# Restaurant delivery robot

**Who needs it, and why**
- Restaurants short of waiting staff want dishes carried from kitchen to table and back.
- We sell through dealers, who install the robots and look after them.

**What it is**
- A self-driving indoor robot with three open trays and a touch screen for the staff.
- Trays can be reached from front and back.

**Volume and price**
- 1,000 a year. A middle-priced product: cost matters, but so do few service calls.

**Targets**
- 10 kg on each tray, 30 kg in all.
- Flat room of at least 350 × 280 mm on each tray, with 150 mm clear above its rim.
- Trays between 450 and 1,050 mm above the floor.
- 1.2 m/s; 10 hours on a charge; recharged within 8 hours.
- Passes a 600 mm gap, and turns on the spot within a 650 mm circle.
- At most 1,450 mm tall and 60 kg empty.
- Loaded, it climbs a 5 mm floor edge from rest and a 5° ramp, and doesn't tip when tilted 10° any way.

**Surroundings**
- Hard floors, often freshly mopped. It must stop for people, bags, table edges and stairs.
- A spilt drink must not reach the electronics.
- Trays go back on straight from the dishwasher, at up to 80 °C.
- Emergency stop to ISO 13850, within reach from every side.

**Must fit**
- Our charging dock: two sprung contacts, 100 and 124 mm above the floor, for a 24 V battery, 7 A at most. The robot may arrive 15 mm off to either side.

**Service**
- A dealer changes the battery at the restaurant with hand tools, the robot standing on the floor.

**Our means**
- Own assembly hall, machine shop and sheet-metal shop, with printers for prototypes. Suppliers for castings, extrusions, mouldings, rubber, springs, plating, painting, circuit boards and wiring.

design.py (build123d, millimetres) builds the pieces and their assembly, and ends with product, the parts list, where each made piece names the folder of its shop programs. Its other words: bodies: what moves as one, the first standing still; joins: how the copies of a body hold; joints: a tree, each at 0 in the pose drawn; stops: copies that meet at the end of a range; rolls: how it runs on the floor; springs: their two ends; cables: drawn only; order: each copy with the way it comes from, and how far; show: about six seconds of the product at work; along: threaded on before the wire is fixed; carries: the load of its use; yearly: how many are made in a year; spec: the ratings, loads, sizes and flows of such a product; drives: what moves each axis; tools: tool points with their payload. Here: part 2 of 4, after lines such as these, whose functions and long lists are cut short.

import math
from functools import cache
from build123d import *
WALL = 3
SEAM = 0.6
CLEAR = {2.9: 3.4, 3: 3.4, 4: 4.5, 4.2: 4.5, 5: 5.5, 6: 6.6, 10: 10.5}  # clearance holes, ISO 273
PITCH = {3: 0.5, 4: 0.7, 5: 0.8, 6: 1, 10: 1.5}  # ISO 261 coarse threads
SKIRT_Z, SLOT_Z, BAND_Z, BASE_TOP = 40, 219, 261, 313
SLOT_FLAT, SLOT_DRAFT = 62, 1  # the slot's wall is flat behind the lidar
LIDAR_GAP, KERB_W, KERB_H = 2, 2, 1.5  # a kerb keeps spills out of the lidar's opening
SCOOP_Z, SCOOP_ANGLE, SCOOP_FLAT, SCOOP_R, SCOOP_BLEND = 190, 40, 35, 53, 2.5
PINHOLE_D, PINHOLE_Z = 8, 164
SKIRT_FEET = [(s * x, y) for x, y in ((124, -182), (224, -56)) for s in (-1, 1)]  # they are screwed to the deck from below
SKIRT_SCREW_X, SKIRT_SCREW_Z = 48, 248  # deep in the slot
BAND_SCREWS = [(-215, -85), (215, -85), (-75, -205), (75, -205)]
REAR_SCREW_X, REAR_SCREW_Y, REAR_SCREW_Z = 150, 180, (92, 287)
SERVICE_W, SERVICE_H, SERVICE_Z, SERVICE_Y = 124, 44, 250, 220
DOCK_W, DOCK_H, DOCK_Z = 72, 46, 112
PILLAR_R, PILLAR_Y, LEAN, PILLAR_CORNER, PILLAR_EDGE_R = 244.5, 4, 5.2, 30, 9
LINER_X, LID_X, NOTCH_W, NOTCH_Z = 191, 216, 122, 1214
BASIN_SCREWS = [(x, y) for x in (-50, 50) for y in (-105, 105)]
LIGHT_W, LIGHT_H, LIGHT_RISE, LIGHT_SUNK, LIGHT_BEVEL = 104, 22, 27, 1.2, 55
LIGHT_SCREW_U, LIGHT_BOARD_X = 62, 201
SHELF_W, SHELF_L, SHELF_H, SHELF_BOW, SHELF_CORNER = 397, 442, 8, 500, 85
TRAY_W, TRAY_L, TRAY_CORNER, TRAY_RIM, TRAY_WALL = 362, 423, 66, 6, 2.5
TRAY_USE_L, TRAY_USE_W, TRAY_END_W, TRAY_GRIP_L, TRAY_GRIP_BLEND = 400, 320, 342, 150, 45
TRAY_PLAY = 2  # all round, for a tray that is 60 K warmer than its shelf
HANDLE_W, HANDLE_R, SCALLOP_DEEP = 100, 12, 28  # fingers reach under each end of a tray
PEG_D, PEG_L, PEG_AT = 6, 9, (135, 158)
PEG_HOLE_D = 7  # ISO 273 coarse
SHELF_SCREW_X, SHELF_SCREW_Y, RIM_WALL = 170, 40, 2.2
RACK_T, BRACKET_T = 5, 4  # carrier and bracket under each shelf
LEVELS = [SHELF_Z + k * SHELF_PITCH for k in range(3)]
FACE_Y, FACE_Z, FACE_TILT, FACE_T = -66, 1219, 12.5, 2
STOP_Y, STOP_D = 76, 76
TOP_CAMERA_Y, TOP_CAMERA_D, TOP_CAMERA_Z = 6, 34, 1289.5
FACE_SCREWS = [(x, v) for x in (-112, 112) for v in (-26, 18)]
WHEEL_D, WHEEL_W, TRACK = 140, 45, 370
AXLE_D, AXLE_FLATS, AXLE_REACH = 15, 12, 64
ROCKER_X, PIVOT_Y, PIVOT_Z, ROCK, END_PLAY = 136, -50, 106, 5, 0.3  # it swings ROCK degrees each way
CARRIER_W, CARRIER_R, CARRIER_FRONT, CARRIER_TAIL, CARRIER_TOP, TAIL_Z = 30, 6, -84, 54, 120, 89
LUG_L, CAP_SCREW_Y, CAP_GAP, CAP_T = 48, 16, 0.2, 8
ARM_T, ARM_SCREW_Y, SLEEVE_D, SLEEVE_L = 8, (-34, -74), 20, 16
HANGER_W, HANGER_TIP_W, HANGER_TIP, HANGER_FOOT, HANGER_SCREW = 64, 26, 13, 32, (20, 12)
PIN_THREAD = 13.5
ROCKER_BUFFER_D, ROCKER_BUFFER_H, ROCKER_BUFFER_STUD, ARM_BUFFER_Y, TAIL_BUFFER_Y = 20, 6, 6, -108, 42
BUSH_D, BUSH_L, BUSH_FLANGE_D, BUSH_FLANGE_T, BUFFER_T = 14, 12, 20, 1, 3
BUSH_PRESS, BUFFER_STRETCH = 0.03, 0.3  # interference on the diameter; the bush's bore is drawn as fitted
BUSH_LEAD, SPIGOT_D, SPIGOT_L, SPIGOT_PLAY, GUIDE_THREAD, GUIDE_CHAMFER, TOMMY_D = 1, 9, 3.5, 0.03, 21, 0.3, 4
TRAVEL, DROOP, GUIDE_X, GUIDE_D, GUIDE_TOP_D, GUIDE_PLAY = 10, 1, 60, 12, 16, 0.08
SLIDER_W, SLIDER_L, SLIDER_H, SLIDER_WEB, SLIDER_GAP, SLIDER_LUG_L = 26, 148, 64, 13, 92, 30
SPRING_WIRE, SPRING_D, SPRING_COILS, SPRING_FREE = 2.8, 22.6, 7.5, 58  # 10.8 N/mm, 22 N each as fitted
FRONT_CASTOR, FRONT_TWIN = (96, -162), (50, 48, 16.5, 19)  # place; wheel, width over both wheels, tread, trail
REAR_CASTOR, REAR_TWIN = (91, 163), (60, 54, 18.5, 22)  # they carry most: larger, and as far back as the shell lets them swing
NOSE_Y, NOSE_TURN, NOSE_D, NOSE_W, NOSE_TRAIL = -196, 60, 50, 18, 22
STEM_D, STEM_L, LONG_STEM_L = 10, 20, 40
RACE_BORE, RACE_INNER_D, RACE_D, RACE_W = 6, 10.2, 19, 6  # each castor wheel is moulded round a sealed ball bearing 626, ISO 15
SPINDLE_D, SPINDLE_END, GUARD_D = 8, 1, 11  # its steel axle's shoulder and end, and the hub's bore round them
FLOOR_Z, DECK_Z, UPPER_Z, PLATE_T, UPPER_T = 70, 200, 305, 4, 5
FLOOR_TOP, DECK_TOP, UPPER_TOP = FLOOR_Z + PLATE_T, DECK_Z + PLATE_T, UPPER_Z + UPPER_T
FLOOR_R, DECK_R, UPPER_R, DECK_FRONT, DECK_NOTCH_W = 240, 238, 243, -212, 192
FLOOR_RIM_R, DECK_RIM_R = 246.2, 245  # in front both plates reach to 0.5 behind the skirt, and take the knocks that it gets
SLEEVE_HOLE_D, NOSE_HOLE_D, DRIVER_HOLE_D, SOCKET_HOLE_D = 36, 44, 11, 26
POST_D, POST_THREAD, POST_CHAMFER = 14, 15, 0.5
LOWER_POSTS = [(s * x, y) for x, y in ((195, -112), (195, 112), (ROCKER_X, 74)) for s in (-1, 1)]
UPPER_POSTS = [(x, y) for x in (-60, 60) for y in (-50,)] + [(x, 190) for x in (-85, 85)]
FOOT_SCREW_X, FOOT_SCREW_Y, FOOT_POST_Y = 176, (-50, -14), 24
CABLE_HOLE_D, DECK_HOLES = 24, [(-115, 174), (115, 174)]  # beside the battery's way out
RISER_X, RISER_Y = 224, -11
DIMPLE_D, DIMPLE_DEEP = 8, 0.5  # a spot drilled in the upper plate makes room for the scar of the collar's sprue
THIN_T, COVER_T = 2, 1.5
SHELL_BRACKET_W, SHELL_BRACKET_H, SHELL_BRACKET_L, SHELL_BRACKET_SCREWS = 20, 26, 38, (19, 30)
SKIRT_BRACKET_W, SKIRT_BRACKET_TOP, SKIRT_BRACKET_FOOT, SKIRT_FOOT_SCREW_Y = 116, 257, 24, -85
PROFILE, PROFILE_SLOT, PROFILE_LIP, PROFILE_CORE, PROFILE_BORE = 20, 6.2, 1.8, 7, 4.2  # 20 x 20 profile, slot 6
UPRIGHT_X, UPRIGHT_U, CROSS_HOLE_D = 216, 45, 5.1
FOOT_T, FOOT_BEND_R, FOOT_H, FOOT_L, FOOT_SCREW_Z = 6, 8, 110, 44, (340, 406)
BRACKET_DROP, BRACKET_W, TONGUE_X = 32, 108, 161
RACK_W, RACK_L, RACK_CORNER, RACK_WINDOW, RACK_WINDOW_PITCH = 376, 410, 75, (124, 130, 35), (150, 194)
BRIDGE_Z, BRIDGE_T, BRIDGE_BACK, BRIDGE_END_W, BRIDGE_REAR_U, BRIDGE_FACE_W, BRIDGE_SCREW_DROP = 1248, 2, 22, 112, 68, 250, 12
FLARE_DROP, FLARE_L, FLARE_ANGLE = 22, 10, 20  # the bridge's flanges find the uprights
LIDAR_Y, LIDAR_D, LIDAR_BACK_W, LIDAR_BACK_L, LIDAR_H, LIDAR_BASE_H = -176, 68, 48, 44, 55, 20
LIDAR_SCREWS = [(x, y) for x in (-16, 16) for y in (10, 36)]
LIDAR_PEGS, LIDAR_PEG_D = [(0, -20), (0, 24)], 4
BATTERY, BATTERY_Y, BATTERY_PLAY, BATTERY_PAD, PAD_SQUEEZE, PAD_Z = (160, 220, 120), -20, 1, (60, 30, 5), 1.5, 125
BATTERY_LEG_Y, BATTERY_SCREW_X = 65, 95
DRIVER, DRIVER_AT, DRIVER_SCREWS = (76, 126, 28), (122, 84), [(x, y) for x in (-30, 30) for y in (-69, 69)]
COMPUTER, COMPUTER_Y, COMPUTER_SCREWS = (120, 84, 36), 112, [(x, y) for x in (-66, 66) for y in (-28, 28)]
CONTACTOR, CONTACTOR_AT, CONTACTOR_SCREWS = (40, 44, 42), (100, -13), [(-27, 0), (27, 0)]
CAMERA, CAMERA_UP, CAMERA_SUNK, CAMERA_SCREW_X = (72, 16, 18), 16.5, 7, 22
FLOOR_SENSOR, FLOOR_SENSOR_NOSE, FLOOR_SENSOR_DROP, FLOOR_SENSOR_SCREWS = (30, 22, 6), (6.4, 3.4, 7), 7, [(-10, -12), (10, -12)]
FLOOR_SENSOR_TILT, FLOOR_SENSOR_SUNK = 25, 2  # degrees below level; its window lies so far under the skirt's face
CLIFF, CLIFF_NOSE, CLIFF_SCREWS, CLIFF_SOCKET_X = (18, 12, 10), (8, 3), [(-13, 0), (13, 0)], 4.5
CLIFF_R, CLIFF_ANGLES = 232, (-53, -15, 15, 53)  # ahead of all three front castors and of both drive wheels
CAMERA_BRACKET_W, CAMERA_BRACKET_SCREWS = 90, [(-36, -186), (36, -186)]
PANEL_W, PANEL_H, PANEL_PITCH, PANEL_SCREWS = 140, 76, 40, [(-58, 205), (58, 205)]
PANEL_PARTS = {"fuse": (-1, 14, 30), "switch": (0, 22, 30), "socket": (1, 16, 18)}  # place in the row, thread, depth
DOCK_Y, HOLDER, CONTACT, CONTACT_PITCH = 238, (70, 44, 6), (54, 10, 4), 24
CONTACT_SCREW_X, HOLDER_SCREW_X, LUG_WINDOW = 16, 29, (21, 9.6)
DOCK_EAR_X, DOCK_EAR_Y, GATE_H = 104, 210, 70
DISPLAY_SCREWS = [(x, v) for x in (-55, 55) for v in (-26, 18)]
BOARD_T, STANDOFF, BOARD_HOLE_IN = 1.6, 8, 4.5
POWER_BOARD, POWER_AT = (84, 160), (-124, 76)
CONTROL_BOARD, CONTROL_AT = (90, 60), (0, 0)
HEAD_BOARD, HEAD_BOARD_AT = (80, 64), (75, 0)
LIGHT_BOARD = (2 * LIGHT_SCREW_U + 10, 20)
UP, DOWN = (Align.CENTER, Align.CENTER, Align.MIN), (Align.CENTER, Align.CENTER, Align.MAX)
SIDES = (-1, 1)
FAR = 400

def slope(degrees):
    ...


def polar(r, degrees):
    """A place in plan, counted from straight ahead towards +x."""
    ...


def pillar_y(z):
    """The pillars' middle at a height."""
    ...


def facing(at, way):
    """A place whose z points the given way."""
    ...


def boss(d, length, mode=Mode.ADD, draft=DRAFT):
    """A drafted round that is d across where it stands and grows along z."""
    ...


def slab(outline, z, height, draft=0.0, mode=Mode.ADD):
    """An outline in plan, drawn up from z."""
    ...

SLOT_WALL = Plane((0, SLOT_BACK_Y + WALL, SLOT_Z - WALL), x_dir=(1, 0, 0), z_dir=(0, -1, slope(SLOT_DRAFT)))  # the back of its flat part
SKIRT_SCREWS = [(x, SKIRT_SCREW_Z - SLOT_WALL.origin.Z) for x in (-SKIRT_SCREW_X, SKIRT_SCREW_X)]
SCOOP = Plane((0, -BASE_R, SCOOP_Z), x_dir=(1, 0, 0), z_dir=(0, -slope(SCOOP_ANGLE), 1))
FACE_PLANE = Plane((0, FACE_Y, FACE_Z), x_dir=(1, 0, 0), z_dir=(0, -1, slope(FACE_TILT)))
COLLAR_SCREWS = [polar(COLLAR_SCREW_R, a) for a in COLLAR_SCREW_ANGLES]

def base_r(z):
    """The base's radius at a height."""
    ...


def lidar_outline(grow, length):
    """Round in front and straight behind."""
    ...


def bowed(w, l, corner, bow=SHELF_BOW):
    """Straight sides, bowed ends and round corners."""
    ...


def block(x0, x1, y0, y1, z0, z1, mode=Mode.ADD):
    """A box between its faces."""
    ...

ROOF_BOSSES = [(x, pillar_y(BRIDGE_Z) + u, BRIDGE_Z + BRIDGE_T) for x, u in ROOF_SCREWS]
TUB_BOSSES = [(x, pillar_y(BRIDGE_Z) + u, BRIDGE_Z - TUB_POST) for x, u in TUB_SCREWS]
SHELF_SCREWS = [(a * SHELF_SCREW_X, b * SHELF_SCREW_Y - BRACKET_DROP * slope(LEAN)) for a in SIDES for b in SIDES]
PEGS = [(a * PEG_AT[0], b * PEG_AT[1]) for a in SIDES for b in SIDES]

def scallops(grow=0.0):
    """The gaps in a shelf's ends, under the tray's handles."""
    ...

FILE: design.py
@cache
def shelf_outside():
    """z = 0 is the shelf's top."""
    with BuildPart() as part:
        slab(bowed(SHELF_W, SHELF_L, SHELF_CORNER), -SHELF_H, SHELF_H, 3)
        fillet(part.edges().group_by(Axis.Z)[-1], 3)
        slab(bowed(TRAY_W + 2 * TRAY_PLAY, TRAY_L + 2 * TRAY_PLAY, TRAY_CORNER + TRAY_PLAY), WALL - SHELF_H, SHELF_H, -3, Mode.SUBTRACT)
        for gap in scallops().faces():
            slab(gap, -SHELF_H - 1, SHELF_H + 2, -3, Mode.SUBTRACT)
        with Locations(*below(PEGS, -SHELF_H)):  # hollow pegs locate it on its carrier
            boss(PEG_D, PEG_L, draft=-1)
        with Locations(*above(PEGS, -SHELF_H - PEG_L - 1)):
            boss(PEG_D / 2, PEG_L + 1, Mode.SUBTRACT, -1)
        with Locations(*[(x, y, -SHELF_H - 1) for x, y in SHELF_SCREWS]):
            boss(CLEAR[4], 2 * WALL, Mode.SUBTRACT)
    return part.part


@cache
def shelf_room():
    """The rim is hollow underneath."""
    recess = TRAY_PLAY + RIM_WALL - 0.5
    with BuildPart() as part:
        slab(bowed(SHELF_W - 2 * RIM_WALL, SHELF_L - 2 * RIM_WALL, SHELF_CORNER - RIM_WALL), -SHELF_H - 1, SHELF_H + 1 - WALL, 3)
        slab(bowed(TRAY_W + 2 * recess, TRAY_L + 2 * recess, TRAY_CORNER + recess), -SHELF_H - 2, SHELF_H + 2, -3, Mode.SUBTRACT)
        for gap in scallops(RIM_WALL).faces():
            slab(gap, -SHELF_H - 2, SHELF_H + 2, -3, Mode.SUBTRACT)
    return part.part


def make_shelf():
    with BuildPart() as part:
        add(shelf_outside())
        add(shelf_room(), mode=Mode.SUBTRACT)
    return part.part


def tray_floor(grow):
    """The flat that dishes stand on; it narrows where the rim widens into grips."""
    grip, end = TRAY_USE_W / 2 + grow, TRAY_END_W / 2 + grow
    a, b = TRAY_GRIP_L / 2, TRAY_GRIP_L / 2 + TRAY_GRIP_BLEND
    with BuildSketch() as floor:
        add(bowed(2 * end, TRAY_USE_L + 2 * grow, TRAY_CORNER - 16 + grow, SHELF_BOW + grow))
        for s in SIDES:
            with BuildLine():
                Line((s * grip, -a), (s * grip, a))
                for t in SIDES:
                    half = TangentArc((s * grip, t * a), (s * (grip + end) / 2, t * (a + b) / 2), tangent=(0, t))
                    TangentArc(half @ 1, (s * end, t * b), tangent=half % 1)
                Line((s * end, -b), (s * end, b))
            make_face(mode=Mode.SUBTRACT)
    return floor.sketch


TRAY_H = TRAY_RIM + SHELF_H - WALL


def tray_body(inset, z, height):
    """At both ends the rim reaches out to the shelf's outline and fills its scallop."""
    half = HANDLE_W / 2 - inset
    with BuildSketch() as strip:
        Rectangle(2 * half, 2 * SHELF_L)
    with BuildPart() as part:
        slab(bowed(SHELF_W - 2 * inset, SHELF_L - 2 * inset, SHELF_CORNER - inset, SHELF_BOW - inset), z, height, 3)
        slab(strip.sketch, z, height, 3, Mode.INTERSECT)
        slab(bowed(TRAY_W - 2 * inset, TRAY_L - 2 * inset, TRAY_CORNER - inset, SHELF_BOW - inset), z, height, 3)
        for corners, r in ((slice(4, None), 5 - inset), (slice(4), 3 + inset)):
            upright = part.edges().filter_by(lambda e: abs(abs(e.center().X) - half) < 1 and e.bounding_box().size.Z > height / 2)
            fillet(upright.sort_by(lambda e: abs(e.center().Y))[corners], r)
    return part.part


@cache
def tray_outside():
    """z = 0 is the tray's underside."""
    with BuildPart() as part:
        add(tray_body(0, 0, TRAY_H))
        slab(tray_floor(0), TRAY_WALL, TRAY_H, -8, Mode.SUBTRACT)
        fillet(part.edges().group_by(Axis.Z)[-1], 2)
    return part.part


@cache
def tray_room():
    """The rim is hollow underneath."""
    with BuildPart() as part:
        add(tray_body(TRAY_WALL, -1, TRAY_H - TRAY_WALL + 1))
        slab(tray_floor(TRAY_WALL - 0.3), -2, TRAY_H + 1, -6, Mode.SUBTRACT)
    return part.part


def make_tray():
    with BuildPart() as part:
        add(tray_outside())
        add(tray_room(), mode=Mode.SUBTRACT)
    return part.part


LENS_WALL = 1.5


@cache
def lens_outside():
    """z = 0 is the back of the liner; the lens points to +z."""
    with BuildPart() as part:
        with BuildSketch():
            SlotOverall(LIGHT_W - 0.3, LIGHT_H - 0.3)
        extrude(amount=WALL - LIGHT_SUNK, taper=1)
        with BuildSketch():
            SlotOverall(LIGHT_W + 5, LIGHT_H + 5)  # flange
        extrude(amount=-LENS_WALL)
    return part.part


@cache
def lens_room():
    with BuildPart() as part:
        with BuildSketch(Plane.XY.offset(WALL - LIGHT_SUNK - LENS_WALL)):
            SlotOverall(LIGHT_W - 4, LIGHT_H - 4)
        extrude(amount=-2 * WALL, taper=-2)
    return part.part


def make_light_lens():
    with BuildPart() as part:
        add(lens_outside())
        add(lens_room(), mode=Mode.SUBTRACT)
    return part.part


# ---------------------------------------------------------------- chassis, all

AXLE_Z = WHEEL_D / 2
GUIDES = [(s * GUIDE_X, NOSE_Y) for s in SIDES]
TWINS = [(s * x, y) for x, y in (FRONT_CASTOR, REAR_CASTOR) for s in SIDES]
CHEEK_X = CARRIER_W / 2 + BUSH_FLANGE_T + END_PLAY / 2
HANGER_SCREWS = [(s * ROCKER_X + a * (CHEEK_X + HANGER_SCREW[0]), PIVOT_Y + b * HANGER_SCREW[1]) for s in SIDES for a in SIDES for b in SIDES]
ARM_REACH = Vector(FRONT_CASTOR[0] - ROCKER_X, FRONT_CASTOR[1] - CARRIER_FRONT)
ARM_BUFFER_X = ROCKER_X + ARM_REACH.X * (ARM_BUFFER_Y - CARRIER_FRONT) / ARM_REACH.Y
ROCKER_BUFFERS = [(s * x, y) for s in SIDES for x, y in ((ARM_BUFFER_X, ARM_BUFFER_Y), (ROCKER_X, TAIL_BUFFER_Y))]
CLIFF_PLACES = [Location((*polar(CLIFF_R, angle), FLOOR_TOP), angle) for angle in CLIFF_ANGLES]
CLIFF_HOLES = [tuple((at * Pos(x, y)).position)[:2] for at in CLIFF_PLACES for x, y in CLIFF_SCREWS]
FOOT_POSTS = [(s * FOOT_SCREW_X, FOOT_POST_Y) for s in SIDES]
FOOT_SCREWS = [(s * FOOT_SCREW_X, y) for s in SIDES for y in FOOT_SCREW_Y]
BATTERY_SCREWS = [(a * BATTERY_SCREW_X, b * BATTERY_LEG_Y) for a in SIDES for b in SIDES]
SHELL_SCREWS = [(s * REAR_SCREW_X, REAR_SCREW_Y - back) for s in SIDES for back in SHELL_BRACKET_SCREWS]
DOCK_ANGLE_SCREWS = [(s * DOCK_EAR_X, DOCK_EAR_Y - back) for s in SIDES for back in SHELL_BRACKET_SCREWS]
SKIRT_FOOT_SCREWS = [(s * SKIRT_SCREW_X, SKIRT_FOOT_SCREW_Y) for s in SIDES]
RISERS = [(s * RISER_X, RISER_Y) for s in SIDES]


def shifted(points, x, y):
    return [(px + x, py + y) for px, py in points]


def board_holes(size):
    return [(a * (size[0] / 2 - BOARD_HOLE_IN), b * (size[1] / 2 - BOARD_HOLE_IN)) for a in SIDES for b in SIDES]


POWER_HOLES = board_holes(POWER_BOARD) + [(s * (POWER_BOARD[0] / 2 - BOARD_HOLE_IN), 0) for s in SIDES]
DECK_STANDOFFS = shifted(POWER_HOLES, *POWER_AT) + shifted(board_holes(CONTROL_BOARD), *CONTROL_AT)
DRIVER_STANDOFFS = shifted(DRIVER_SCREWS, *DRIVER_AT)


def holes(points, d):
    """Round holes in the sketch at hand; one of a thread's own diameter is tapped."""
    with Locations(*points):
        Circle(d / 2, mode=Mode.SUBTRACT)


def window(points, w, h, r):
    with Locations(*points):
        RectangleRounded(w, h, r, mode=Mode.SUBTRACT)


def through(plane, points, d, t):
    """Round holes through a flange of thickness t that lies behind the plane."""
    with BuildSketch(plane) as round_holes:
        with Locations(*points):
            Circle(d / 2)
    extrude(round_holes.sketch, amount=-t, mode=Mode.SUBTRACT)


def folded(plane, points, t, inner=None):
    """The edge of a bent sheet: one face runs through the points, the metal lies to their left, and each bend's inner radius is t unless given."""
    inner = inner or t
    line = [Vector(p) for p in points]
    left = [Vector(0, 0, 1).cross(b - a).normalized() for a, b in zip(line, line[1:])]
    other = [p + (m + n) * (t / (1 + m.dot(n))) for p, m, n in zip(line, left[:1] + left, left + left[-1:])]
    with BuildSketch(plane) as edge:
        Polygon(*line, *other[::-1], align=None)
        for k in range(1, len(line) - 1):
            turns_left = left[k - 1].cross(left[k]).Z > 0
            for corner, r in ((line[k], inner + t if turns_left else inner), (other[k], inner if turns_left else inner + t)):
                fillet(edge.vertices().sort_by_distance(corner)[0], r)
    return edge.sketch


def round_corners(part, t, r, chosen=lambda at: True):
    """Rounds the chosen corners of a blank of thickness t."""
    fillet([e for e in part.edges().filter_by(GeomType.LINE) if abs(e.length - t) < 1e-4 and chosen(e.center())], r)


def rimmed(rear_r, front_r):
    """A plate's outline: wider in front of the axles."""
    with BuildSketch() as plan:
        Circle(front_r)
        split(bisect_by=Plane.XZ, keep=Keep.TOP)
        Circle(rear_r)
        fillet(plan.vertices().filter_by(lambda v: abs(v.Y) < 1), 2)
    return plan.sketch


def make_floor_plate():
    with BuildPart() as part:
        with BuildSketch():
            add(rimmed(FLOOR_R, FLOOR_RIM_R))
            window([(s * TRACK / 2, 0) for s in SIDES], WHEEL_W + 11, WHEEL_D + 12, 8)
            window([(s * (ROCKER_X + 6), 0) for s in SIDES], CARRIER_W + 20, LUG_L + 12, 5)
            window([(s * (ROCKER_X - 22), 0) for s in SIDES], 44, 20, 8)  # motor lead
            window([(0, BATTERY_Y + s * 48) for s in SIDES], 110, 70, 15)
            holes(GUIDES, SPIGOT_D)  # H7
            holes(LOWER_POSTS, CLEAR[6])
            holes(TWINS[:2], SLEEVE_HOLE_D)
            holes(TWINS[2:], CLEAR[STEM_D])
            holes([(0, NOSE_Y)], NOSE_HOLE_D)
            holes(SKIRT_FEET, DRIVER_HOLE_D)
            holes([polar(CLIFF_R, angle) for angle in CLIFF_ANGLES], CLIFF_NOSE[0] + 1)
            holes(ROCKER_BUFFERS, 6)
            holes(shifted(BATTERY_SCREWS, 0, BATTERY_Y) + SHELL_SCREWS + DOCK_ANGLE_SCREWS, 4)
            holes(CLIFF_HOLES, 3)
        extrude(amount=PLATE_T)
    return part.part


def make_lidar_deck():
    with BuildPart() as part:
        with BuildSketch() as plan:
            add(rimmed(DECK_R, DECK_RIM_R))
            window([(0, DECK_FRONT - 25)], DECK_NOTCH_W, 50, 4)  # for the scoop, the camera and their leads
            fillet(plan.vertices().group_by(Axis.Y)[0], 3)
            holes(GUIDES, SPIGOT_D)  # H7, from the same jig as the floor plate's
            holes(LOWER_POSTS + UPPER_POSTS + FOOT_POSTS, CLEAR[6])
            holes(TWINS[:2], SOCKET_HOLE_D)  # over the front castors' nuts
            holes(SKIRT_FEET, CLEAR[5])
            holes(HANGER_SCREWS, 5)
            holes(DECK_HOLES, CABLE_HOLE_D)
            holes(shifted(LIDAR_SCREWS, 0, LIDAR_Y), CLEAR[3])
            holes(shifted(LIDAR_PEGS, 0, LIDAR_Y), LIDAR_PEG_D + 0.2)
            holes(DECK_STANDOFFS + DRIVER_STANDOFFS, 3)
            holes(CAMERA_BRACKET_SCREWS + SKIRT_FOOT_SCREWS + PANEL_SCREWS + shifted(COMPUTER_SCREWS, 0, COMPUTER_Y) + shifted(CONTACTOR_SCREWS, *CONTACTOR_AT), 4)
        extrude(amount=PLATE_T)
    return part.part


def make_upper_plate():
    """It roofs the electronics: what is spilt into a pillar runs off its rim."""
    with BuildPart() as part:
        with BuildSketch():
            Circle(UPPER_R)
            window([(0, -158)], 110, 64, 20)
            holes(UPPER_POSTS + FOOT_POSTS, CLEAR[6])
            holes(FOOT_SCREWS, 5)
            holes(RISERS, CABLE_HOLE_D)
            holes(BAND_SCREWS + COLLAR_SCREWS + BASIN_SCREWS + SHELL_SCREWS, 4)
        extrude(amount=UPPER_T)
        with Locations((0, 0, UPPER_T - DIMPLE_DEEP)):
            Cylinder(DIMPLE_D / 2, DIMPLE_DEEP, align=UP, mode=Mode.SUBTRACT)
            Cone(0, DIMPLE_D / 2, DIMPLE_D / 2 * slope(31), align=DOWN, mode=Mode.SUBTRACT)
    return part.part


def post(steps, tapped=POST_THREAD, c=POST_CHAMFER):
    """A turned post through (diameter, top) steps, tapped M6 at both ends."""
    length, drilled = steps[-1][1], tapped + 3 * PITCH[6]
    bore = [(3 + POST_CHAMFER, 0), (3, POST_CHAMFER), (3, tapped), (2.5, tapped), (2.5, drilled), (0, drilled + 2.5 * slope(31))]
    outside = []
    for (before, low), (d, top), (after, _) in zip([(0, 0), *steps], steps, [*steps[1:], (0, 0)]):
        outside += [(d / 2 - c, low), (d / 2, low + c)] if d > before else [(d / 2, low)]
        outside += [(d / 2, top - c), (d / 2 - c, top)] if d > after else [(d / 2, top)]
    with BuildPart() as part:
        with BuildSketch(Plane.XZ):
            Polygon(*bore[::-1], *outside, *[(r, length - z) for r, z in bore], align=None)
        revolve(axis=Axis.Z)
    return part.part


SLIDER_Z = FLOOR_TOP + BUFFER_T + DROOP + BUSH_FLANGE_T
SLIDER_LUG_H = SLIDER_Z - FLOOR_Z
SPRING_Z = SLIDER_Z + SLIDER_H + BUSH_FLANGE_T
SPRING_L = DECK_Z - SPRING_Z
LOWER_POST = [(POST_D, DECK_Z - FLOOR_TOP)]
UPPER_POST = [(POST_D, UPPER_Z - DECK_TOP)]
GUIDE_Z = FLOOR_TOP - SPIGOT_L
GUIDE_POST = [(SPIGOT_D - SPIGOT_PLAY, SPIGOT_L), (GUIDE_D - GUIDE_PLAY, SPRING_Z + TRAVEL + BUFFER_T - GUIDE_Z), (GUIDE_TOP_D, DECK_Z - GUIDE_Z), (SPIGOT_D - SPIGOT_PLAY, DECK_Z + SPIGOT_L - GUIDE_Z)]
ROCKER_PIN = [(SPIGOT_D - SPIGOT_PLAY, SPIGOT_L), (GUIDE_D - GUIDE_PLAY, SPIGOT_L + 2 * CHEEK_X), (SPIGOT_D - SPIGOT_PLAY, 2 * (SPIGOT_L + CHEEK_X))]
TOMMY_Z = GUIDE_POST[1][1] + 1.5 * TOMMY_D
LUG_Z = AXLE_Z - AXLE_FLATS / 2 + CAP_GAP
ARM_Z = FLOOR_Z + SLEEVE_L
ARM_TOP = ARM_Z + ARM_T
SEAT_W, SEAT_H, CARRIER_THREAD = AXLE_D + 0.1, AXLE_FLATS - CAP_GAP, 15


def make_lower_post():
    return post(LOWER_POST)


def make_upper_post():
    return post(UPPER_POST)


def make_guide_post():
    """Its spigots stand in the reamed holes of floor plate and deck; a pin through the cross hole holds it while it is screwed."""
    with BuildPart() as part:
        add(post(GUIDE_POST, GUIDE_THREAD, GUIDE_CHAMFER))
        with Locations(facing((0, 0, TOMMY_Z), (1, 0, 0))):
            Cylinder(TOMMY_D / 2, 2 * GUIDE_TOP_D, mode=Mode.SUBTRACT)
    return part.part


def make_rocker_pin():
    """Clamped between two hangers by its spigots; the carrier's bushes turn on it."""
    return post(ROCKER_PIN, PIN_THREAD, GUIDE_CHAMFER)


def lead_ins(part):
    chamfer([e for e in part.edges().filter_by(GeomType.CIRCLE) if abs(e.radius - BUSH_D / 2) < 1e-6], BUSH_LEAD)


def make_wheel_carrier():
    """The rocker's body; x = 0 is its middle. The lug takes the motor's shaft by its flats, and the castor arm butts against it."""
    with BuildPart() as part:
        with BuildSketch(Plane.YZ):
            with Locations((CARRIER_FRONT, LUG_Z)):
                RectangleRounded(CARRIER_TAIL - CARRIER_FRONT, CARRIER_TOP - LUG_Z, CARRIER_R, align=(Align.MIN, Align.MIN))
            holes([(PIVOT_Y, PIVOT_Z)], BUSH_D)  # H7
        extrude(amount=CARRIER_W / 2, both=True)
        lead_ins(part)
        block(-CARRIER_W, CARRIER_W, CARRIER_FRONT, -LUG_L / 2, LUG_Z, ARM_TOP, Mode.SUBTRACT)
        block(-CARRIER_W, CARRIER_W, LUG_L / 2, CARRIER_TAIL, LUG_Z, TAIL_Z, Mode.SUBTRACT)
        with Locations((0, 0, LUG_Z)):
            Box(CARRIER_W, SEAT_W, SEAT_H, align=UP, mode=Mode.SUBTRACT)
        with Locations(*[(0, s * CAP_SCREW_Y, LUG_Z) for s in SIDES], *[(0, y, ARM_TOP) for y in ARM_SCREW_Y]):
            Cylinder(3, CARRIER_THREAD, align=UP, mode=Mode.SUBTRACT)
            Cylinder(2.5, CARRIER_THREAD + 3, align=UP, mode=Mode.SUBTRACT)
    return part.part


def make_axle_cap():
    with BuildPart() as part:
        with BuildSketch():
            RectangleRounded(CARRIER_W, LUG_L + 2, 4)
            holes([(0, s * CAP_SCREW_Y) for s in SIDES], CLEAR[6])
        extrude(amount=CAP_T)
    return part.part


def make_castor_arm():
    """The left rocker's, about its middle plane; turned over, it is the right one's."""
    knee, heel = Vector(0, CARRIER_FRONT), -LUG_L / 2 - CAP_GAP
    with BuildPart() as part:
        with BuildSketch() as plan:
            with Locations(knee):
                Rectangle(CARRIER_W, heel - CARRIER_FRONT, align=(Align.CENTER, Align.MIN))
            SlotCenterPoint(knee + ARM_REACH / 2, knee, CARRIER_W)
            fillet(plan.vertices().sort_by_distance(knee - (CARRIER_W / 2, 0))[0], CARRIER_W)
            fillet(plan.vertices().group_by(Axis.Y)[-1], 2)
            holes([(0, y) for y in ARM_SCREW_Y], CLEAR[6])
            holes([knee + ARM_REACH], CLEAR[STEM_D])
        extrude(amount=ARM_T / 2, both=True)
    return part.part


def make_rocker_hanger():
    """z = 0 is the deck's underside, and x = 0 the face that the bush's flange runs on."""
    pivot, shoulder = PIVOT_Z - DECK_Z, -6 * PLATE_T
    tip = pivot - HANGER_TIP
    with BuildPart() as part:
        extrude(folded(Plane.XZ, [(HANGER_FOOT, 0), (0, 0), (0, shoulder)], PLATE_T), amount=HANGER_W / 2, both=True)
        round_corners(part, PLATE_T, 5, lambda at: at.X > HANGER_FOOT - 1)
        with BuildSketch(Plane.YZ) as cheek:
            Polygon((-HANGER_W / 2, shoulder), (-HANGER_TIP_W / 2, tip), (HANGER_TIP_W / 2, tip), (HANGER_W / 2, shoulder), align=None)
            fillet(cheek.vertices().group_by(Axis.Y)[0], 10)
            holes([(0, pivot)], SPIGOT_D)  # H7, reamed after bending
        extrude(amount=PLATE_T)
        through(Plane.XY, [(HANGER_SCREW[0], s * HANGER_SCREW[1]) for s in SIDES], CLEAR[5], PLATE_T)
    return part.part


def make_nose_carrier():
    """z = 0 is the underside of its two ends; the castor's stem passes through the lug, and its nut lies in the gap."""
    with BuildPart() as part:
        with BuildSketch():
            RectangleRounded(SLIDER_L, SLIDER_W, CARRIER_R)
            holes([(s * GUIDE_X, 0) for s in SIDES], BUSH_D)  # H7
        extrude(amount=SLIDER_H)
        lead_ins(part)
        Box(SLIDER_LUG_L, SLIDER_W, SLIDER_LUG_H, align=DOWN)
        with Locations((0, 0, SLIDER_WEB)):
            Box(SLIDER_GAP, SLIDER_W, SLIDER_H, align=UP, mode=Mode.SUBTRACT)
        Cylinder(CLEAR[STEM_D] / 2, SLIDER_H, mode=Mode.SUBTRACT)
    return part.part


def ring(outer, inner, height, z=0.0, mode=Mode.ADD):
    with BuildSketch(Plane.XY.offset(z)) as section:
        Circle(outer / 2)
        if inner:
            Circle(inner / 2, mode=Mode.SUBTRACT)
    extrude(section.sketch, amount=height, mode=mode)


def make_spring():
    with BuildPart() as part:
        ring(SPRING_D, SPRING_D - 2 * SPRING_WIRE, SPRING_L)
    return part.part


def make_battery_cover():
    """z = 0 is the floor plate; the pack slides in from the rear, under two straps and up to a lip."""
    x, y, top, foot, lip = BATTERY[0] / 2 + BATTERY_PLAY, BATTERY[1] / 2, BATTERY[2] + BATTERY_PLAY, BATTERY_SCREW_X + 7, 16
    with BuildPart() as part:
        for s in SIDES:
            extrude(folded(Plane.XZ.offset(s * BATTERY_LEG_Y), [(-foot, 0), (-x, 0), (-x, top), (x, top), (x, 0), (foot, 0)], COVER_T), amount=15, both=True)
        extrude(folded(Plane.YZ, [(-y, top - lip), (-y, top), (BATTERY_LEG_Y, top)], COVER_T), amount=20, both=True)
        round_corners(part, COVER_T, 3, lambda at: abs(at.X) > foot - 1 or abs(at.Y) > y and at.Z < top - lip + 1)
        through(Plane.XY.offset(COVER_T), BATTERY_SCREWS, CLEAR[4], COVER_T)
    return part.part

def angle_bracket(part, width, height, length, t=THIN_T):
    """A foot on z = 0 that reaches towards -y, and an upright flange whose outer face is y = 0."""
    extrude(folded(Plane.YZ, [(-length, 0), (0, 0), (0, height)], t), amount=width / 2, both=True)
    round_corners(part, t, 3, lambda at: at.Y < 1 - length or at.Z > height - 1)


GATE_Y = BATTERY_Y + BATTERY[1] / 2 + BATTERY_PAD[2] - PAD_SQUEEZE
OUTER_FACE = Plane((0, 0, 0), x_dir=(-1, 0, 0), z_dir=(0, 1, 0))


def make_shell_bracket():
    with BuildPart() as part:
        angle_bracket(part, SHELL_BRACKET_W, SHELL_BRACKET_H, SHELL_BRACKET_L, PLATE_T)
        through(Plane.XY.offset(PLATE_T), [(0, -back) for back in SHELL_BRACKET_SCREWS], CLEAR[4], PLATE_T)
        through(OUTER_FACE, [(0, REAR_SCREW_Z[0] - FLOOR_TOP)], 4, PLATE_T)
    return part.part


def make_service_panel():
    with BuildPart() as part:
        angle_bracket(part, PANEL_W, PANEL_H, 24)
        through(Plane.XY.offset(THIN_T), shifted(PANEL_SCREWS, 0, -SERVICE_Y), CLEAR[4], THIN_T)
        for place, d, depth in PANEL_PARTS.values():
            through(OUTER_FACE, [(-place * PANEL_PITCH, SERVICE_Z - DECK_TOP)], d + 0.3, THIN_T)
    return part.part


def make_dock_bracket():
    """The battery's gate: it slides in from the rear, presses the pack home with its pad, and carries the dock contacts."""
    middle, front, half = DOCK_Z - FLOOR_TOP, GATE_Y - DOCK_Y, HOLDER[0] / 2 + 2
    ear, bend, tip = DOCK_EAR_Y + PLATE_T - DOCK_Y, 2 * PLATE_T + 1, DOCK_EAR_X + SHELL_BRACKET_W / 2
    root, heel = DOCK_EAR_X - SHELL_BRACKET_W / 2 - 4, ear - 32
    with BuildPart() as part:
        extrude(folded(Plane.YZ, [(front, GATE_H), (front, 0), (0, 0), (0, middle + HOLDER[1] / 2 + 2)], PLATE_T), amount=half, both=True)
        block(-root, root, heel, ear - bend, 0, PLATE_T)
        for s in SIDES:
            extrude(folded(Plane.YZ.offset(s * root), [(heel, 0), (ear, 0), (ear, SHELL_BRACKET_H)], PLATE_T), amount=root - half - 2 * PLATE_T, dir=(-s, 0, 0))
            block(*sorted((s * root, s * tip)), ear - PLATE_T, ear, bend, SHELL_BRACKET_H)
        round_corners(part, PLATE_T, 3, lambda at: at.Z > SHELL_BRACKET_H - 1 or abs(at.X) > tip - 1 or abs(at.X) > root - 1 and at.Y < heel + 1)
        through(OUTER_FACE.offset(ear), [(s * DOCK_EAR_X, REAR_SCREW_Z[0] - FLOOR_TOP) for s in SIDES], CLEAR[4], PLATE_T)
        through(OUTER_FACE, [(s * HOLDER_SCREW_X, middle) for s in SIDES], 4, PLATE_T)
        with BuildSketch(OUTER_FACE):
            with Locations((0, middle)):
                RectangleRounded(2 * CONTACT_SCREW_X + 14, CONTACT_PITCH + 14, 4)
        extrude(amount=-PLATE_T, mode=Mode.SUBTRACT)
    return part.part


def make_contact_holder():
    with BuildPart() as part:
        with BuildSketch():
            RectangleRounded(*HOLDER[:2], 5)
            holes([(a * CONTACT_SCREW_X, b * CONTACT_PITCH / 2) for a in SIDES for b in SIDES] + [(s * HOLDER_SCREW_X, 0) for s in SIDES], CLEAR[4])
            with Locations(*[(0, s * CONTACT_PITCH / 2) for s in SIDES]):  # each lead's terminal lies on the bare contact
                SlotOverall(*LUG_WINDOW, mode=Mode.SUBTRACT)
        extrude(amount=HOLDER[2])
    return part.part


def make_charging_contact():
    with BuildPart() as part:
        with BuildSketch():
            SlotOverall(*CONTACT[:2])
            holes([(k * CONTACT_SCREW_X, 0) for k in (-1, 0, 1)], 4)
        extrude(amount=CONTACT[2])
    return part.part


CAMERA_BACK = SCOOP.offset(-CAMERA_SUNK - CAMERA[2])
FLOOR_EYE = Plane((0, FLOOR_SENSOR_SUNK - base_r(PINHOLE_Z), PINHOLE_Z), x_dir=(1, 0, 0), z_dir=(0, -1, -slope(FLOOR_SENSOR_TILT)))
SENSOR_BACK = FLOOR_EYE.offset(-FLOOR_SENSOR[2] - FLOOR_SENSOR_NOSE[2])


def make_camera_bracket():
    """It carries the depth camera on its slope, and the floor sensor on its apron, which faces forward and down."""
    tip = CAMERA_BACK.intersect(Axis(SENSOR_BACK.origin, SENSOR_BACK.y_dir))
    hem = SENSOR_BACK.from_local_coords((0, FLOOR_SENSOR_SCREWS[0][1] - 7, 0))
    knee, heel = tip.Y + (DECK_Z - tip.Z) / slope(SCOOP_ANGLE), CAMERA_BRACKET_SCREWS[0][1] + 8
    with BuildPart() as part:
        extrude(folded(Plane.YZ, [(heel, DECK_Z), (knee, DECK_Z), (tip.Y, tip.Z), (hem.Y, hem.Z)], THIN_T), amount=CAMERA_BRACKET_W / 2, both=True)
        round_corners(part, THIN_T, 3, lambda at: at.Y > heel - 1 or at.Z < hem.Z + 1)
        through(Plane.XY.offset(DECK_Z), CAMERA_BRACKET_SCREWS, CLEAR[4], THIN_T)
        through(CAMERA_BACK, [(s * CAMERA_SCREW_X, CAMERA_UP) for s in SIDES], CLEAR[3], THIN_T)
        through(SENSOR_BACK, FLOOR_SENSOR_SCREWS, CLEAR[3], THIN_T)
    return part.part


def make_skirt_bracket():
    """The skirt is screwed to it from the front; its wall and tongue close the skirt's opening behind the lidar."""
    on_wall = lambda z: (SLOT_WALL.origin.Y + (z - SLOT_WALL.origin.Z) * slope(SLOT_DRAFT), z)
    top, foot, tongue = on_wall(SKIRT_BRACKET_TOP), on_wall(DECK_TOP + THIN_T), LIDAR_Y + LIDAR_BACK_L + SEAM
    half = LIDAR_D / 2 + LIDAR_GAP - SEAM
    toe, gap = foot[0] - SKIRT_BRACKET_FOOT, half + THIN_T
    with BuildPart() as part:
        extrude(folded(Plane.YZ, [top, foot, (toe, foot[1])], THIN_T), amount=SKIRT_BRACKET_W / 2, both=True)
        block(-gap, gap, -FAR, 0, DECK_Z, SLOT_Z + 2 * THIN_T, Mode.SUBTRACT)
        extrude(folded(Plane.YZ, [top, on_wall(SLOT_Z), (tongue, SLOT_Z)], THIN_T), amount=half, both=True)
        round_corners(part, THIN_T, 2, lambda at: at.Y < toe + 1 or at.Z > top[1] - 1)
        through(Plane.XY.offset(foot[1]), SKIRT_FOOT_SCREWS, CLEAR[4], THIN_T)
        through(SLOT_WALL, SKIRT_SCREWS, 4, THIN_T)
    return part.part


# ---------------------------------------------------------------- upper frame, all

BRACKET_Z = [z - BRACKET_DROP for z in LEVELS]
UPRIGHT_L, *CROSS_HOLES = [(z - UPPER_TOP) / math.cos(math.radians(LEAN)) for z in (BRIDGE_Z, *FOOT_SCREW_Z, *BRACKET_Z)]
INNER_X, OUTER_X = UPRIGHT_X - PROFILE / 2, UPRIGHT_X + PROFILE / 2


def profile_outline():
    """The corners of the slotted section, once round."""
    edge, lip, floor, web = PROFILE / 2, PROFILE / 2 - PROFILE_LIP, PROFILE_CORE / 2, 1.5 / math.sqrt(2)
    half = [(edge, edge - 0.6), (edge, PROFILE_SLOT / 2), (lip, PROFILE_SLOT / 2), (lip, 5.5), (5.5 + web, 5.5), (floor, floor - web)]
    side = [(x, -y) for x, y in half] + half[::-1]
    return [(x * c - y * s, x * s + y * c) for c, s in ((1, 0), (0, 1), (-1, 0), (0, -1)) for x, y in side]


def make_upright():
    """Both ends lie level when it leans, on the upper plate and under the bridge; its cross holes set the foot and the shelves."""
    with BuildPart() as part:
        with BuildSketch(Plane.XY.offset(-PROFILE)):
            Polygon(*profile_outline(), align=None)
            holes([(0, 0)], PROFILE_BORE)
        extrude(amount=UPRIGHT_L + 2 * PROFILE)
        for z, keep in ((0, Keep.TOP), (UPRIGHT_L, Keep.BOTTOM)):
            split(bisect_by=Plane((0, 0, z), z_dir=(0, -slope(LEAN), 1)), keep=keep)
        through(Plane.YZ.offset(PROFILE / 2), [(0, z) for z in CROSS_HOLES], CROSS_HOLE_D, PROFILE)
    return part.part


def make_left_foot():
    """Its bend is set square to a gauge, within 0.2 degrees."""
    front, rear = pillar_y(UPPER_TOP) - UPRIGHT_U - 12, pillar_y(UPPER_TOP + FOOT_H) + UPRIGHT_U + 12
    flange = Plane.XY.offset(UPPER_TOP + FOOT_T)
    with BuildPart() as part:
        extrude(folded(Plane.XZ.offset(-front), [(INNER_X - FOOT_L, UPPER_TOP), (INNER_X, UPPER_TOP), (INNER_X, UPPER_TOP + FOOT_H)], FOOT_T, FOOT_BEND_R), amount=rear - front, dir=(0, 1, 0))
        round_corners(part, FOOT_T, 5, lambda at: at.X < INNER_X - FOOT_L + 1 or at.Z > UPPER_TOP + FOOT_H - 1)
        through(flange, [(FOOT_SCREW_X, y) for y in FOOT_SCREW_Y], CLEAR[5], FOOT_T)
        through(flange, [(FOOT_SCREW_X, FOOT_POST_Y)], CLEAR[6], FOOT_T)
        through(Plane.YZ.offset(INNER_X), [(pillar_y(z) + s * UPRIGHT_U, z) for z in FOOT_SCREW_Z for s in SIDES], 5, FOOT_T)
    return part.part


def make_right_foot():
    with BuildPart() as part:
        add(make_left_foot())
        mirror(about=Plane.YZ, mode=Mode.REPLACE)
    return part.part


def make_shelf_bracket():
    """z = 0 is the shelf's top; the tongue reaches through the liner."""
    top, bottom = -SHELF_H - RACK_T, -BRACKET_DROP - 10
    with BuildPart() as part:
        extrude(folded(Plane.XZ, [(INNER_X, bottom), (INNER_X, top), (TONGUE_X, top)], BRACKET_T), amount=BRACKET_W / 2, both=True)
        round_corners(part, BRACKET_T, 4, lambda at: at.X < TONGUE_X + 1 or at.Z < bottom + 1)
        through(Plane.XY.offset(top), [(SHELF_SCREW_X, s * SHELF_SCREW_Y) for s in SIDES], 4, BRACKET_T)
        through(Plane.YZ.offset(INNER_X), [(s * UPRIGHT_U, -BRACKET_DROP) for s in SIDES], 5, BRACKET_T)
        through(Plane.YZ.offset(INNER_X), [(0, -BRACKET_DROP)], CLEAR[4.2], BRACKET_T)
    return part.part


def make_shelf_carrier():
    """z = 0 is its top; it bears the shelf right out to the rim."""
    with BuildPart() as part:
        with BuildSketch():
            add(bowed(RACK_W, RACK_L, RACK_CORNER))
            with GridLocations(*RACK_WINDOW_PITCH, 2, 2):
                RectangleRounded(*RACK_WINDOW, mode=Mode.SUBTRACT)
            add(scallops(), mode=Mode.SUBTRACT)
            holes(SHELF_SCREWS, CLEAR[4])
            holes(PEGS, PEG_HOLE_D)
        extrude(amount=-RACK_T)
    return part.part


BRIDGE_Y, BRIDGE_TOP, BRIDGE_SCREW_Z = pillar_y(BRIDGE_Z), BRIDGE_Z + BRIDGE_T, BRIDGE_Z - BRIDGE_SCREW_DROP
BRIDGE_FACE = FACE_PLANE.offset(-BRIDGE_BACK)
HEAD_STANDOFFS = shifted(board_holes(HEAD_BOARD), HEAD_BOARD_AT[0], BRIDGE_Y + HEAD_BOARD_AT[1])


def make_bridge():
    """Rests on the uprights' ends, ties them together, and carries display, head board and the head's shells."""
    x, flare = OUTER_X + BRIDGE_T, BRIDGE_Z - FLARE_DROP
    out, drop = polar(FLARE_L, FLARE_ANGLE)
    flange = [(x + out, flare + drop), (x, flare), (x, BRIDGE_TOP)]
    tip = BRIDGE_FACE.from_local_coords((0, FACE_SCREWS[0][1] - 10, 0))
    knee = tip.Y + (BRIDGE_TOP - tip.Z) * slope(FACE_TILT)
    half, inner, face = BRIDGE_END_W / 2, LINER_X - 10, BRIDGE_FACE_W / 2
    with BuildPart() as part:
        extrude(folded(Plane.XZ.offset(-BRIDGE_Y), flange + [(-px, pz) for px, pz in flange[::-1]], BRIDGE_T), amount=half, both=True)
        extrude(folded(Plane.YZ, [(BRIDGE_Y, BRIDGE_TOP), (knee, BRIDGE_TOP), (tip.Y, tip.Z)], BRIDGE_T), amount=face, both=True)
        with BuildSketch(Plane.XY.offset(BRIDGE_Z)):
            side = [(face, knee + 10), (inner, BRIDGE_Y - half), (inner, BRIDGE_Y + half), (face + 20, BRIDGE_Y + BRIDGE_REAR_U)]
            Polygon(*side, *[(-px, py) for px, py in side[::-1]], align=None)
        extrude(amount=BRIDGE_T)
        round_corners(part, BRIDGE_T, 4, lambda at: at.Z < tip.Z + 1 or abs(at.X) > OUTER_X and at.Z < flare + drop + 1)
        with Locations(*[(a * OUTER_X, BRIDGE_Y + b * half, BRIDGE_Z) for a in SIDES for b in SIDES]):  # the bends stop short of the uprights' edges
            Box(3 * BRIDGE_T, 2 * (half - UPRIGHT_U) + PROFILE + 4, 3 * BRIDGE_T, mode=Mode.SUBTRACT)
        web = Plane.XY.offset(BRIDGE_TOP)
        through(web, [(0, STOP_Y)], 38, BRIDGE_T)
        through(web, [(0, TOP_CAMERA_Y)], 30, BRIDGE_T)
        through(web, [at[:2] for at in ROOF_BOSSES + TUB_BOSSES], CLEAR[4], BRIDGE_T)
        through(web, HEAD_STANDOFFS, CLEAR[3], BRIDGE_T)
        through(BRIDGE_FACE, FACE_SCREWS, CLEAR[4.2], BRIDGE_T)
        through(BRIDGE_FACE, DISPLAY_SCREWS, CLEAR[3], BRIDGE_T)
        with BuildSketch(BRIDGE_FACE):  # the display's sockets
            with Locations((0, -5)):
                RectangleRounded(92, 30, 5)
        extrude(amount=-BRIDGE_T, mode=Mode.SUBTRACT)
        for outer in (x, -OUTER_X):
            through(Plane.YZ.offset(outer), [(pillar_y(BRIDGE_SCREW_Z) + s * UPRIGHT_U, BRIDGE_SCREW_Z) for s in SIDES], CLEAR[5], BRIDGE_T)
    return part.part


# ---------------------------------------------------------------- circuit boards, all

LIGHT_HOLES = [(s * LIGHT_SCREW_U, 0) for s in SIDES]


def board(size, screws):
    with BuildPart() as part:
        with BuildSketch():
            RectangleRounded(*size, 2)
            holes(screws, 3.2)
        extrude(amount=BOARD_T)
    return part.part


def make_power_board():
    return board(POWER_BOARD, POWER_HOLES)


def make_control_board():
    return board(CONTROL_BOARD, board_holes(CONTROL_BOARD))


def make_head_board():
    return board(HEAD_BOARD, board_holes(HEAD_BOARD))


def make_light_board():
    return board(LIGHT_BOARD, LIGHT_HOLES)


# ---------------------------------------------------------------- bought units

BEARING_D, BEARING_W, RIM_D, MAGNET_D, STACK_W = 32, 9, 116, 108, 20  # hub motor with two 6002 bearings


def make_hub_stator():
    """Fixed shaft with its laminated stack."""
    with BuildPart() as part:
        with BuildSketch():
            Circle(MAGNET_D / 2 - 3.6)
            Circle(32, mode=Mode.SUBTRACT)
            with PolarLocations(43, 27):
                Rectangle(12, 5, mode=Mode.SUBTRACT)
        extrude(amount=STACK_W / 2, both=True)
        ring(66, 0, 4, -2)
        ring(20, 0, 2 * BEARING_W, -BEARING_W)
        ring(AXLE_D, 0, AXLE_REACH + 2 * BEARING_W - 0.5, -AXLE_REACH)
        for s in SIDES:
            block(-10, 10, s * (AXLE_FLATS / 2 + 2) - 2, s * (AXLE_FLATS / 2 + 2) + 2, -AXLE_REACH, CARRIER_W + 2 - AXLE_REACH, Mode.SUBTRACT)
        ring(7, 0, AXLE_REACH - 4, -AXLE_REACH, Mode.SUBTRACT)  # the lead's way
    return part.part


def make_hub_winding():
    with BuildPart() as part:
        with BuildSketch():
            with PolarLocations(43, 27):
                Rectangle(12, 5)
        extrude(amount=STACK_W / 2, both=True)
        for z in (STACK_W / 2, -STACK_W / 2 - 5):
            ring(99.5, 72, 5, z)
    return part.part


def make_hub_encoder():
    with BuildPart() as part:
        ring(60, 24, BOARD_T, -2 - BOARD_T)
        with Locations((22, 0, -2 - BOARD_T)):
            Box(6, 8, 3, align=DOWN)
    return part.part


def make_hub_magnets():
    with BuildPart() as part:
        with BuildSketch():
            Circle(MAGNET_D / 2)
            Circle(MAGNET_D / 2 - 3, mode=Mode.SUBTRACT)
            with PolarLocations(MAGNET_D / 2 - 3, 30):
                Rectangle(4, 1, mode=Mode.SUBTRACT)
        extrude(amount=STACK_W / 2, both=True)
    return part.part


def make_hub_shell():
    with BuildPart() as part:
        ring(RIM_D, MAGNET_D, 4 * BEARING_W, -2 * BEARING_W)
        ring(RIM_D, 0, 3.5, 2 * BEARING_W)
        ring(BEARING_D + 8, BEARING_D, BEARING_W, BEARING_W)
        ring(100, 44, 1, 2 * BEARING_W + 2.5, Mode.SUBTRACT)
        ring(26, 0, 1, 2 * BEARING_W, Mode.SUBTRACT)
    return part.part


def make_hub_cover():
    with BuildPart() as part:
        ring(RIM_D, AXLE_D + 1, 3.5, -2 * BEARING_W - 3.5)
        ring(BEARING_D + 8, BEARING_D, BEARING_W, -2 * BEARING_W)
        ring(26, 0, 1, -2 * BEARING_W - 1, Mode.SUBTRACT)
        ring(BEARING_D + 16, BEARING_D + 8, 4, -BEARING_W - 3)  # the encoder's magnet ring
        with Locations((0, 0, -2 * BEARING_W - 3.5)):
            with PolarLocations(RIM_D / 2 - 4, 6):
                Cylinder(2.7, 1.5, align=DOWN)  # screw heads
    return part.part


def make_tyre():
    with BuildPart() as part:
        ring(WHEEL_D, RIM_D, WHEEL_W, -WHEEL_W / 2)
        fillet(part.edges().filter_by(GeomType.CIRCLE).sort_by(SortBy.RADIUS)[-2:], 7)
    return part.part


def make_hub_inner_ring():
    with BuildPart() as part:
        ring(20.4, AXLE_D, BEARING_W)
    return part.part


def make_hub_outer_ring():
    with BuildPart() as part:
        ring(BEARING_D, 20.5, BEARING_W)
    return part.part


def make_guide_bush():
    """Steel strip lined with bronze and PTFE, ISO 3547, for an H7 seat."""
    with BuildPart() as part:
        ring(BUSH_D + BUSH_PRESS, GUIDE_D, BUSH_L - BUSH_FLANGE_T, BUSH_FLANGE_T - BUSH_L)
        chamfer(part.edges().group_by(Axis.Z)[0].sort_by(SortBy.RADIUS)[-1], 0.5)
        ring(BUSH_FLANGE_D, GUIDE_D, BUSH_FLANGE_T)
    return part.part


def make_buffer():
    with BuildPart() as part:
        ring(GUIDE_TOP_D, GUIDE_D - BUFFER_STRETCH, BUFFER_T)
    return part.part


def make_rocker_buffer():
    """z = 0 is its steel back, from which the stud points down."""
    with BuildPart() as part:
        ring(ROCKER_BUFFER_D, 0, ROCKER_BUFFER_H)
        ring(6, 0, ROCKER_BUFFER_STUD, -ROCKER_BUFFER_STUD)
    return part.part


def make_castor_sleeve():
    with BuildPart() as part:
        ring(SLEEVE_D, CLEAR[STEM_D], SLEEVE_L)
    return part.part


def castor_axle(d, trail):
    """Castors hang from z = 0 and trail towards +x."""
    return trail, 0, d / 2 - FLOOR_Z


def stem(part, length):
    ring(STEM_D, 0, length)
    chamfer(part.edges().sort_by(Axis.Z)[-1], 1)


def twin_stem(collar, length):
    with BuildPart() as part:
        stem(part, length)
        with BuildSketch():
            RegularPolygon(8.5, 6, major_radius=False)
        extrude(amount=-collar)
        ring(24, 0, 4, -collar - 4)  # ball race
        ring(8, 0, 22, -collar - 26)
    return part.part


def twin_hood(collar, d, width, tread, trail):
    gap, axle, top = width - 2 * tread, castor_axle(d, trail), -collar - 4.2
    with BuildPart() as part:
        with BuildSketch(Plane.XZ):
            with Locations(axle[::2]):
                Circle(d / 2 + 3)
                Rectangle(3 * d, 3 * d, rotation=35, align=(Align.CENTER, Align.MAX), mode=Mode.SUBTRACT)
        extrude(amount=width / 2 - 0.5, both=True)
        ring(gap + 3, 0, d / 2, top - d / 2)
        with Locations(Location(axle, (90, 0, 0))):
            Cylinder(d * 0.3, gap)
            with Locations(*[(0, 0, s * (width + gap) / 4) for s in SIDES]):
                Cylinder(d / 2 + 1, tread, mode=Mode.SUBTRACT)
            Cylinder(SPINDLE_D / 2, width, mode=Mode.SUBTRACT)
        ring(8.2, 0, 22 - top, top - 22, Mode.SUBTRACT)
    return part.part


def race_z(width, tread):
    """From a twin castor's middle plane to each wheel's bearing, which lies over the middle of the tread."""
    return (width - tread - RACE_W) / 2


def twin_axle(d, width, tread, trail):
    """z = 0 is the castor's middle plane."""
    with BuildPart() as part:
        Cylinder(SPINDLE_D / 2, 2 * race_z(width, tread))
        Cylinder(RACE_BORE / 2, 2 * (race_z(width, tread) + RACE_W + SPINDLE_END))
    return part.part


def twin_wheel(d, width, tread, trail):
    """z = 0 is the castor's middle plane."""
    with BuildPart() as part:
        ring(d, 0, tread - 0.3, width / 2 - tread + 0.3)
        fillet(part.edges().filter_by(GeomType.CIRCLE), 2.5)
        ring(d - 14, 12, 1.5, width / 2 - 1.5, Mode.SUBTRACT)
        ring(GUARD_D, 0, race_z(width, tread) + RACE_W + SPINDLE_END + 0.5, 0, Mode.SUBTRACT)
        ring(RACE_D, 0, RACE_W, race_z(width, tread), Mode.SUBTRACT)
    return part.part


def make_castor_inner_ring():
    with BuildPart() as part:
        ring(RACE_INNER_D, RACE_BORE, RACE_W)
    return part.part


def make_castor_outer_ring():
    with BuildPart() as part:
        ring(RACE_D, RACE_INNER_D + 0.1, RACE_W)
    return part.part


FRONT_COLLAR, REAR_COLLAR = 5, 3
NOSE_AXLE_Z = castor_axle(NOSE_D, NOSE_TRAIL)[2]


def make_twin_stem():
    return twin_stem(FRONT_COLLAR, LONG_STEM_L)


def make_twin_hood():
    return twin_hood(FRONT_COLLAR, *FRONT_TWIN)


def make_twin_axle():
    return twin_axle(*FRONT_TWIN)


def make_twin_wheel():
    return twin_wheel(*FRONT_TWIN)


def make_rear_stem():
    return twin_stem(REAR_COLLAR, STEM_L)


def make_rear_hood():
    return twin_hood(REAR_COLLAR, *REAR_TWIN)


def make_rear_axle():
    return twin_axle(*REAR_TWIN)


def make_rear_wheel():
    return twin_wheel(*REAR_TWIN)


def make_nose_head():
    with BuildPart() as part:
        stem(part, LONG_STEM_L)
        ring(36, 0, 4, -4)
        ring(12, 0, 2.4, -6.4)
        ring(17, 0, 2, -8.4)
    return part.part


def make_nose_fork():
    with BuildPart() as part:
        ring(36, 12.2, 2, -6.2)
        for s in SIDES:
            with BuildSketch(Plane.XZ.offset(s * 12)):
                Polygon((-12.5, -4.2), (-12.5, -6.2), (NOSE_TRAIL - 6, NOSE_AXLE_Z - 4.5), (NOSE_TRAIL + 7, NOSE_AXLE_Z + 2.5), (12.5, -4.2), align=None)
                with Locations((NOSE_TRAIL, NOSE_AXLE_Z)):
                    Circle(7.8)
            extrude(amount=1, both=True)
        with Locations(Location((NOSE_TRAIL, 0, NOSE_AXLE_Z), (90, 0, 0))):
            Cylinder(SPINDLE_D / 2, 24)
            Cylinder(SPINDLE_D / 2, RACE_W, mode=Mode.SUBTRACT)
            Cylinder(RACE_BORE / 2, 30)
    return part.part


def make_nose_wheel():
    with BuildPart() as part:
        ring(NOSE_D, 37, NOSE_W, -NOSE_W / 2)
        fillet(part.edges().filter_by(GeomType.CIRCLE).sort_by(SortBy.RADIUS)[-2:], 3.6)
        ring(37, GUARD_D, NOSE_W / 2, -NOSE_W / 4)
        ring(14, GUARD_D, 21.6, -10.8)
        ring(RACE_D, 0, RACE_W, -RACE_W / 2, Mode.SUBTRACT)
    return part.part


def tapped(points, d, depth, z=0.0):
    with Locations(*[(x, y, z) for x, y in points]):
        Cylinder(d / 2, depth, align=UP, mode=Mode.SUBTRACT)


def make_lidar_base():
    with BuildPart() as part:
        with BuildSketch():
            Circle(LIDAR_D / 2)
            with Locations((0, LIDAR_BACK_L / 2)):
                RectangleRounded(LIDAR_BACK_W, LIDAR_BACK_L, 4)
        extrude(amount=LIDAR_H)
        slab(lidar_outline(0, LIDAR_BACK_L), 0, SLOT_Z - DECK_TOP)  # its foot
        with Locations(*LIDAR_PEGS):
            Cylinder(LIDAR_PEG_D / 2, 1.5, align=DOWN)
        ring(LIDAR_D + 2, 0, LIDAR_H, LIDAR_BASE_H, Mode.SUBTRACT)
        ring(12, 0, 12, LIDAR_BASE_H)  # the motor's spindle
        tapped(LIDAR_SCREWS, 3, 6)
    return part.part


def make_lidar_turret():
    with BuildPart() as part:
        ring(LIDAR_D - 2, 0, LIDAR_H - LIDAR_BASE_H - 0.2, LIDAR_BASE_H + 0.2)
        fillet(part.edges().sort_by(Axis.Z)[-1], 2)
        ring(12.1, 0, 12.2, LIDAR_BASE_H, Mode.SUBTRACT)
        with Locations(*[facing((s * 9, -LIDAR_D / 2 + 6, LIDAR_H - 16), (0, -1, 0)) for s in SIDES]):  # laser and receiver
            Cylinder(6, 10, align=UP, mode=Mode.SUBTRACT)
    return part.part


def cased(part, size, screws, flange, r=3):
    """A unit's case on a foot plate with screw holes."""
    with BuildSketch() as plan:
        RectangleRounded(2 * screws[-1][0] + 10, size[1], r)
        holes(screws, CLEAR[4])
    extrude(plan.sketch, amount=flange)
    Box(*size, align=UP)


BATTERY_SOCKET = (-50, 88)


def make_battery_pad():
    """z = 0 is the face that sticks to the gate; the pack squeezes it only as the gate's screws go home."""
    with BuildPart() as part:
        Box(*BATTERY_PAD, align=UP)
    return part.part


def make_battery():
    with BuildPart() as part:
        Box(*BATTERY, align=UP)
        fillet(part.edges(), 4)
        with Locations((BATTERY_SOCKET[0], BATTERY[1] / 2, BATTERY_SOCKET[1])):
            Box(24, 20, 12)  # XT60 socket
        with BuildSketch(Plane.XY.offset(BATTERY_SOCKET[1] - 9)):  # pull handle
            with Locations((20, BATTERY[1] / 2)):
                RectangleRounded(100, 68, 12)
                RectangleRounded(94, 62, 9, mode=Mode.SUBTRACT)
        extrude(amount=18)
    return part.part


DRIVER_SOCKETS = {"power": (0, -48), "logic": (-22, -12), "can": (-22, 12), -1: (-18, 46), 1: (18, 46)}


def make_motor_driver():
    with BuildPart() as part:
        with BuildSketch():
            RectangleRounded(DRIVER[0], 2 * DRIVER_SCREWS[-1][1] + 10, 3)
            holes(DRIVER_SCREWS, CLEAR[3])
        extrude(amount=THIN_T)
        Box(*DRIVER, align=UP)
        with Locations(*[(x, y, DRIVER[2]) for x, y in DRIVER_SOCKETS.values()]):
            Box(18, 12, 8, align=UP)
    return part.part


COMPUTER_SOCKETS = {"power": -48, "control": -16, "camera": -32, "lidar": 16, "head": 44}


def make_computer():
    with BuildPart() as part:
        cased(part, COMPUTER, COMPUTER_SCREWS, 2)
        with Locations((0, 0, COMPUTER[2])):
            with GridLocations(8, 0, 14, 1):
                Box(5, COMPUTER[1], 8, align=DOWN, mode=Mode.SUBTRACT)  # cooling fins
        with Locations(*[(x, -COMPUTER[1] / 2, 16) for x in COMPUTER_SOCKETS.values()]):
            Box(13, 8, 9)
    return part.part
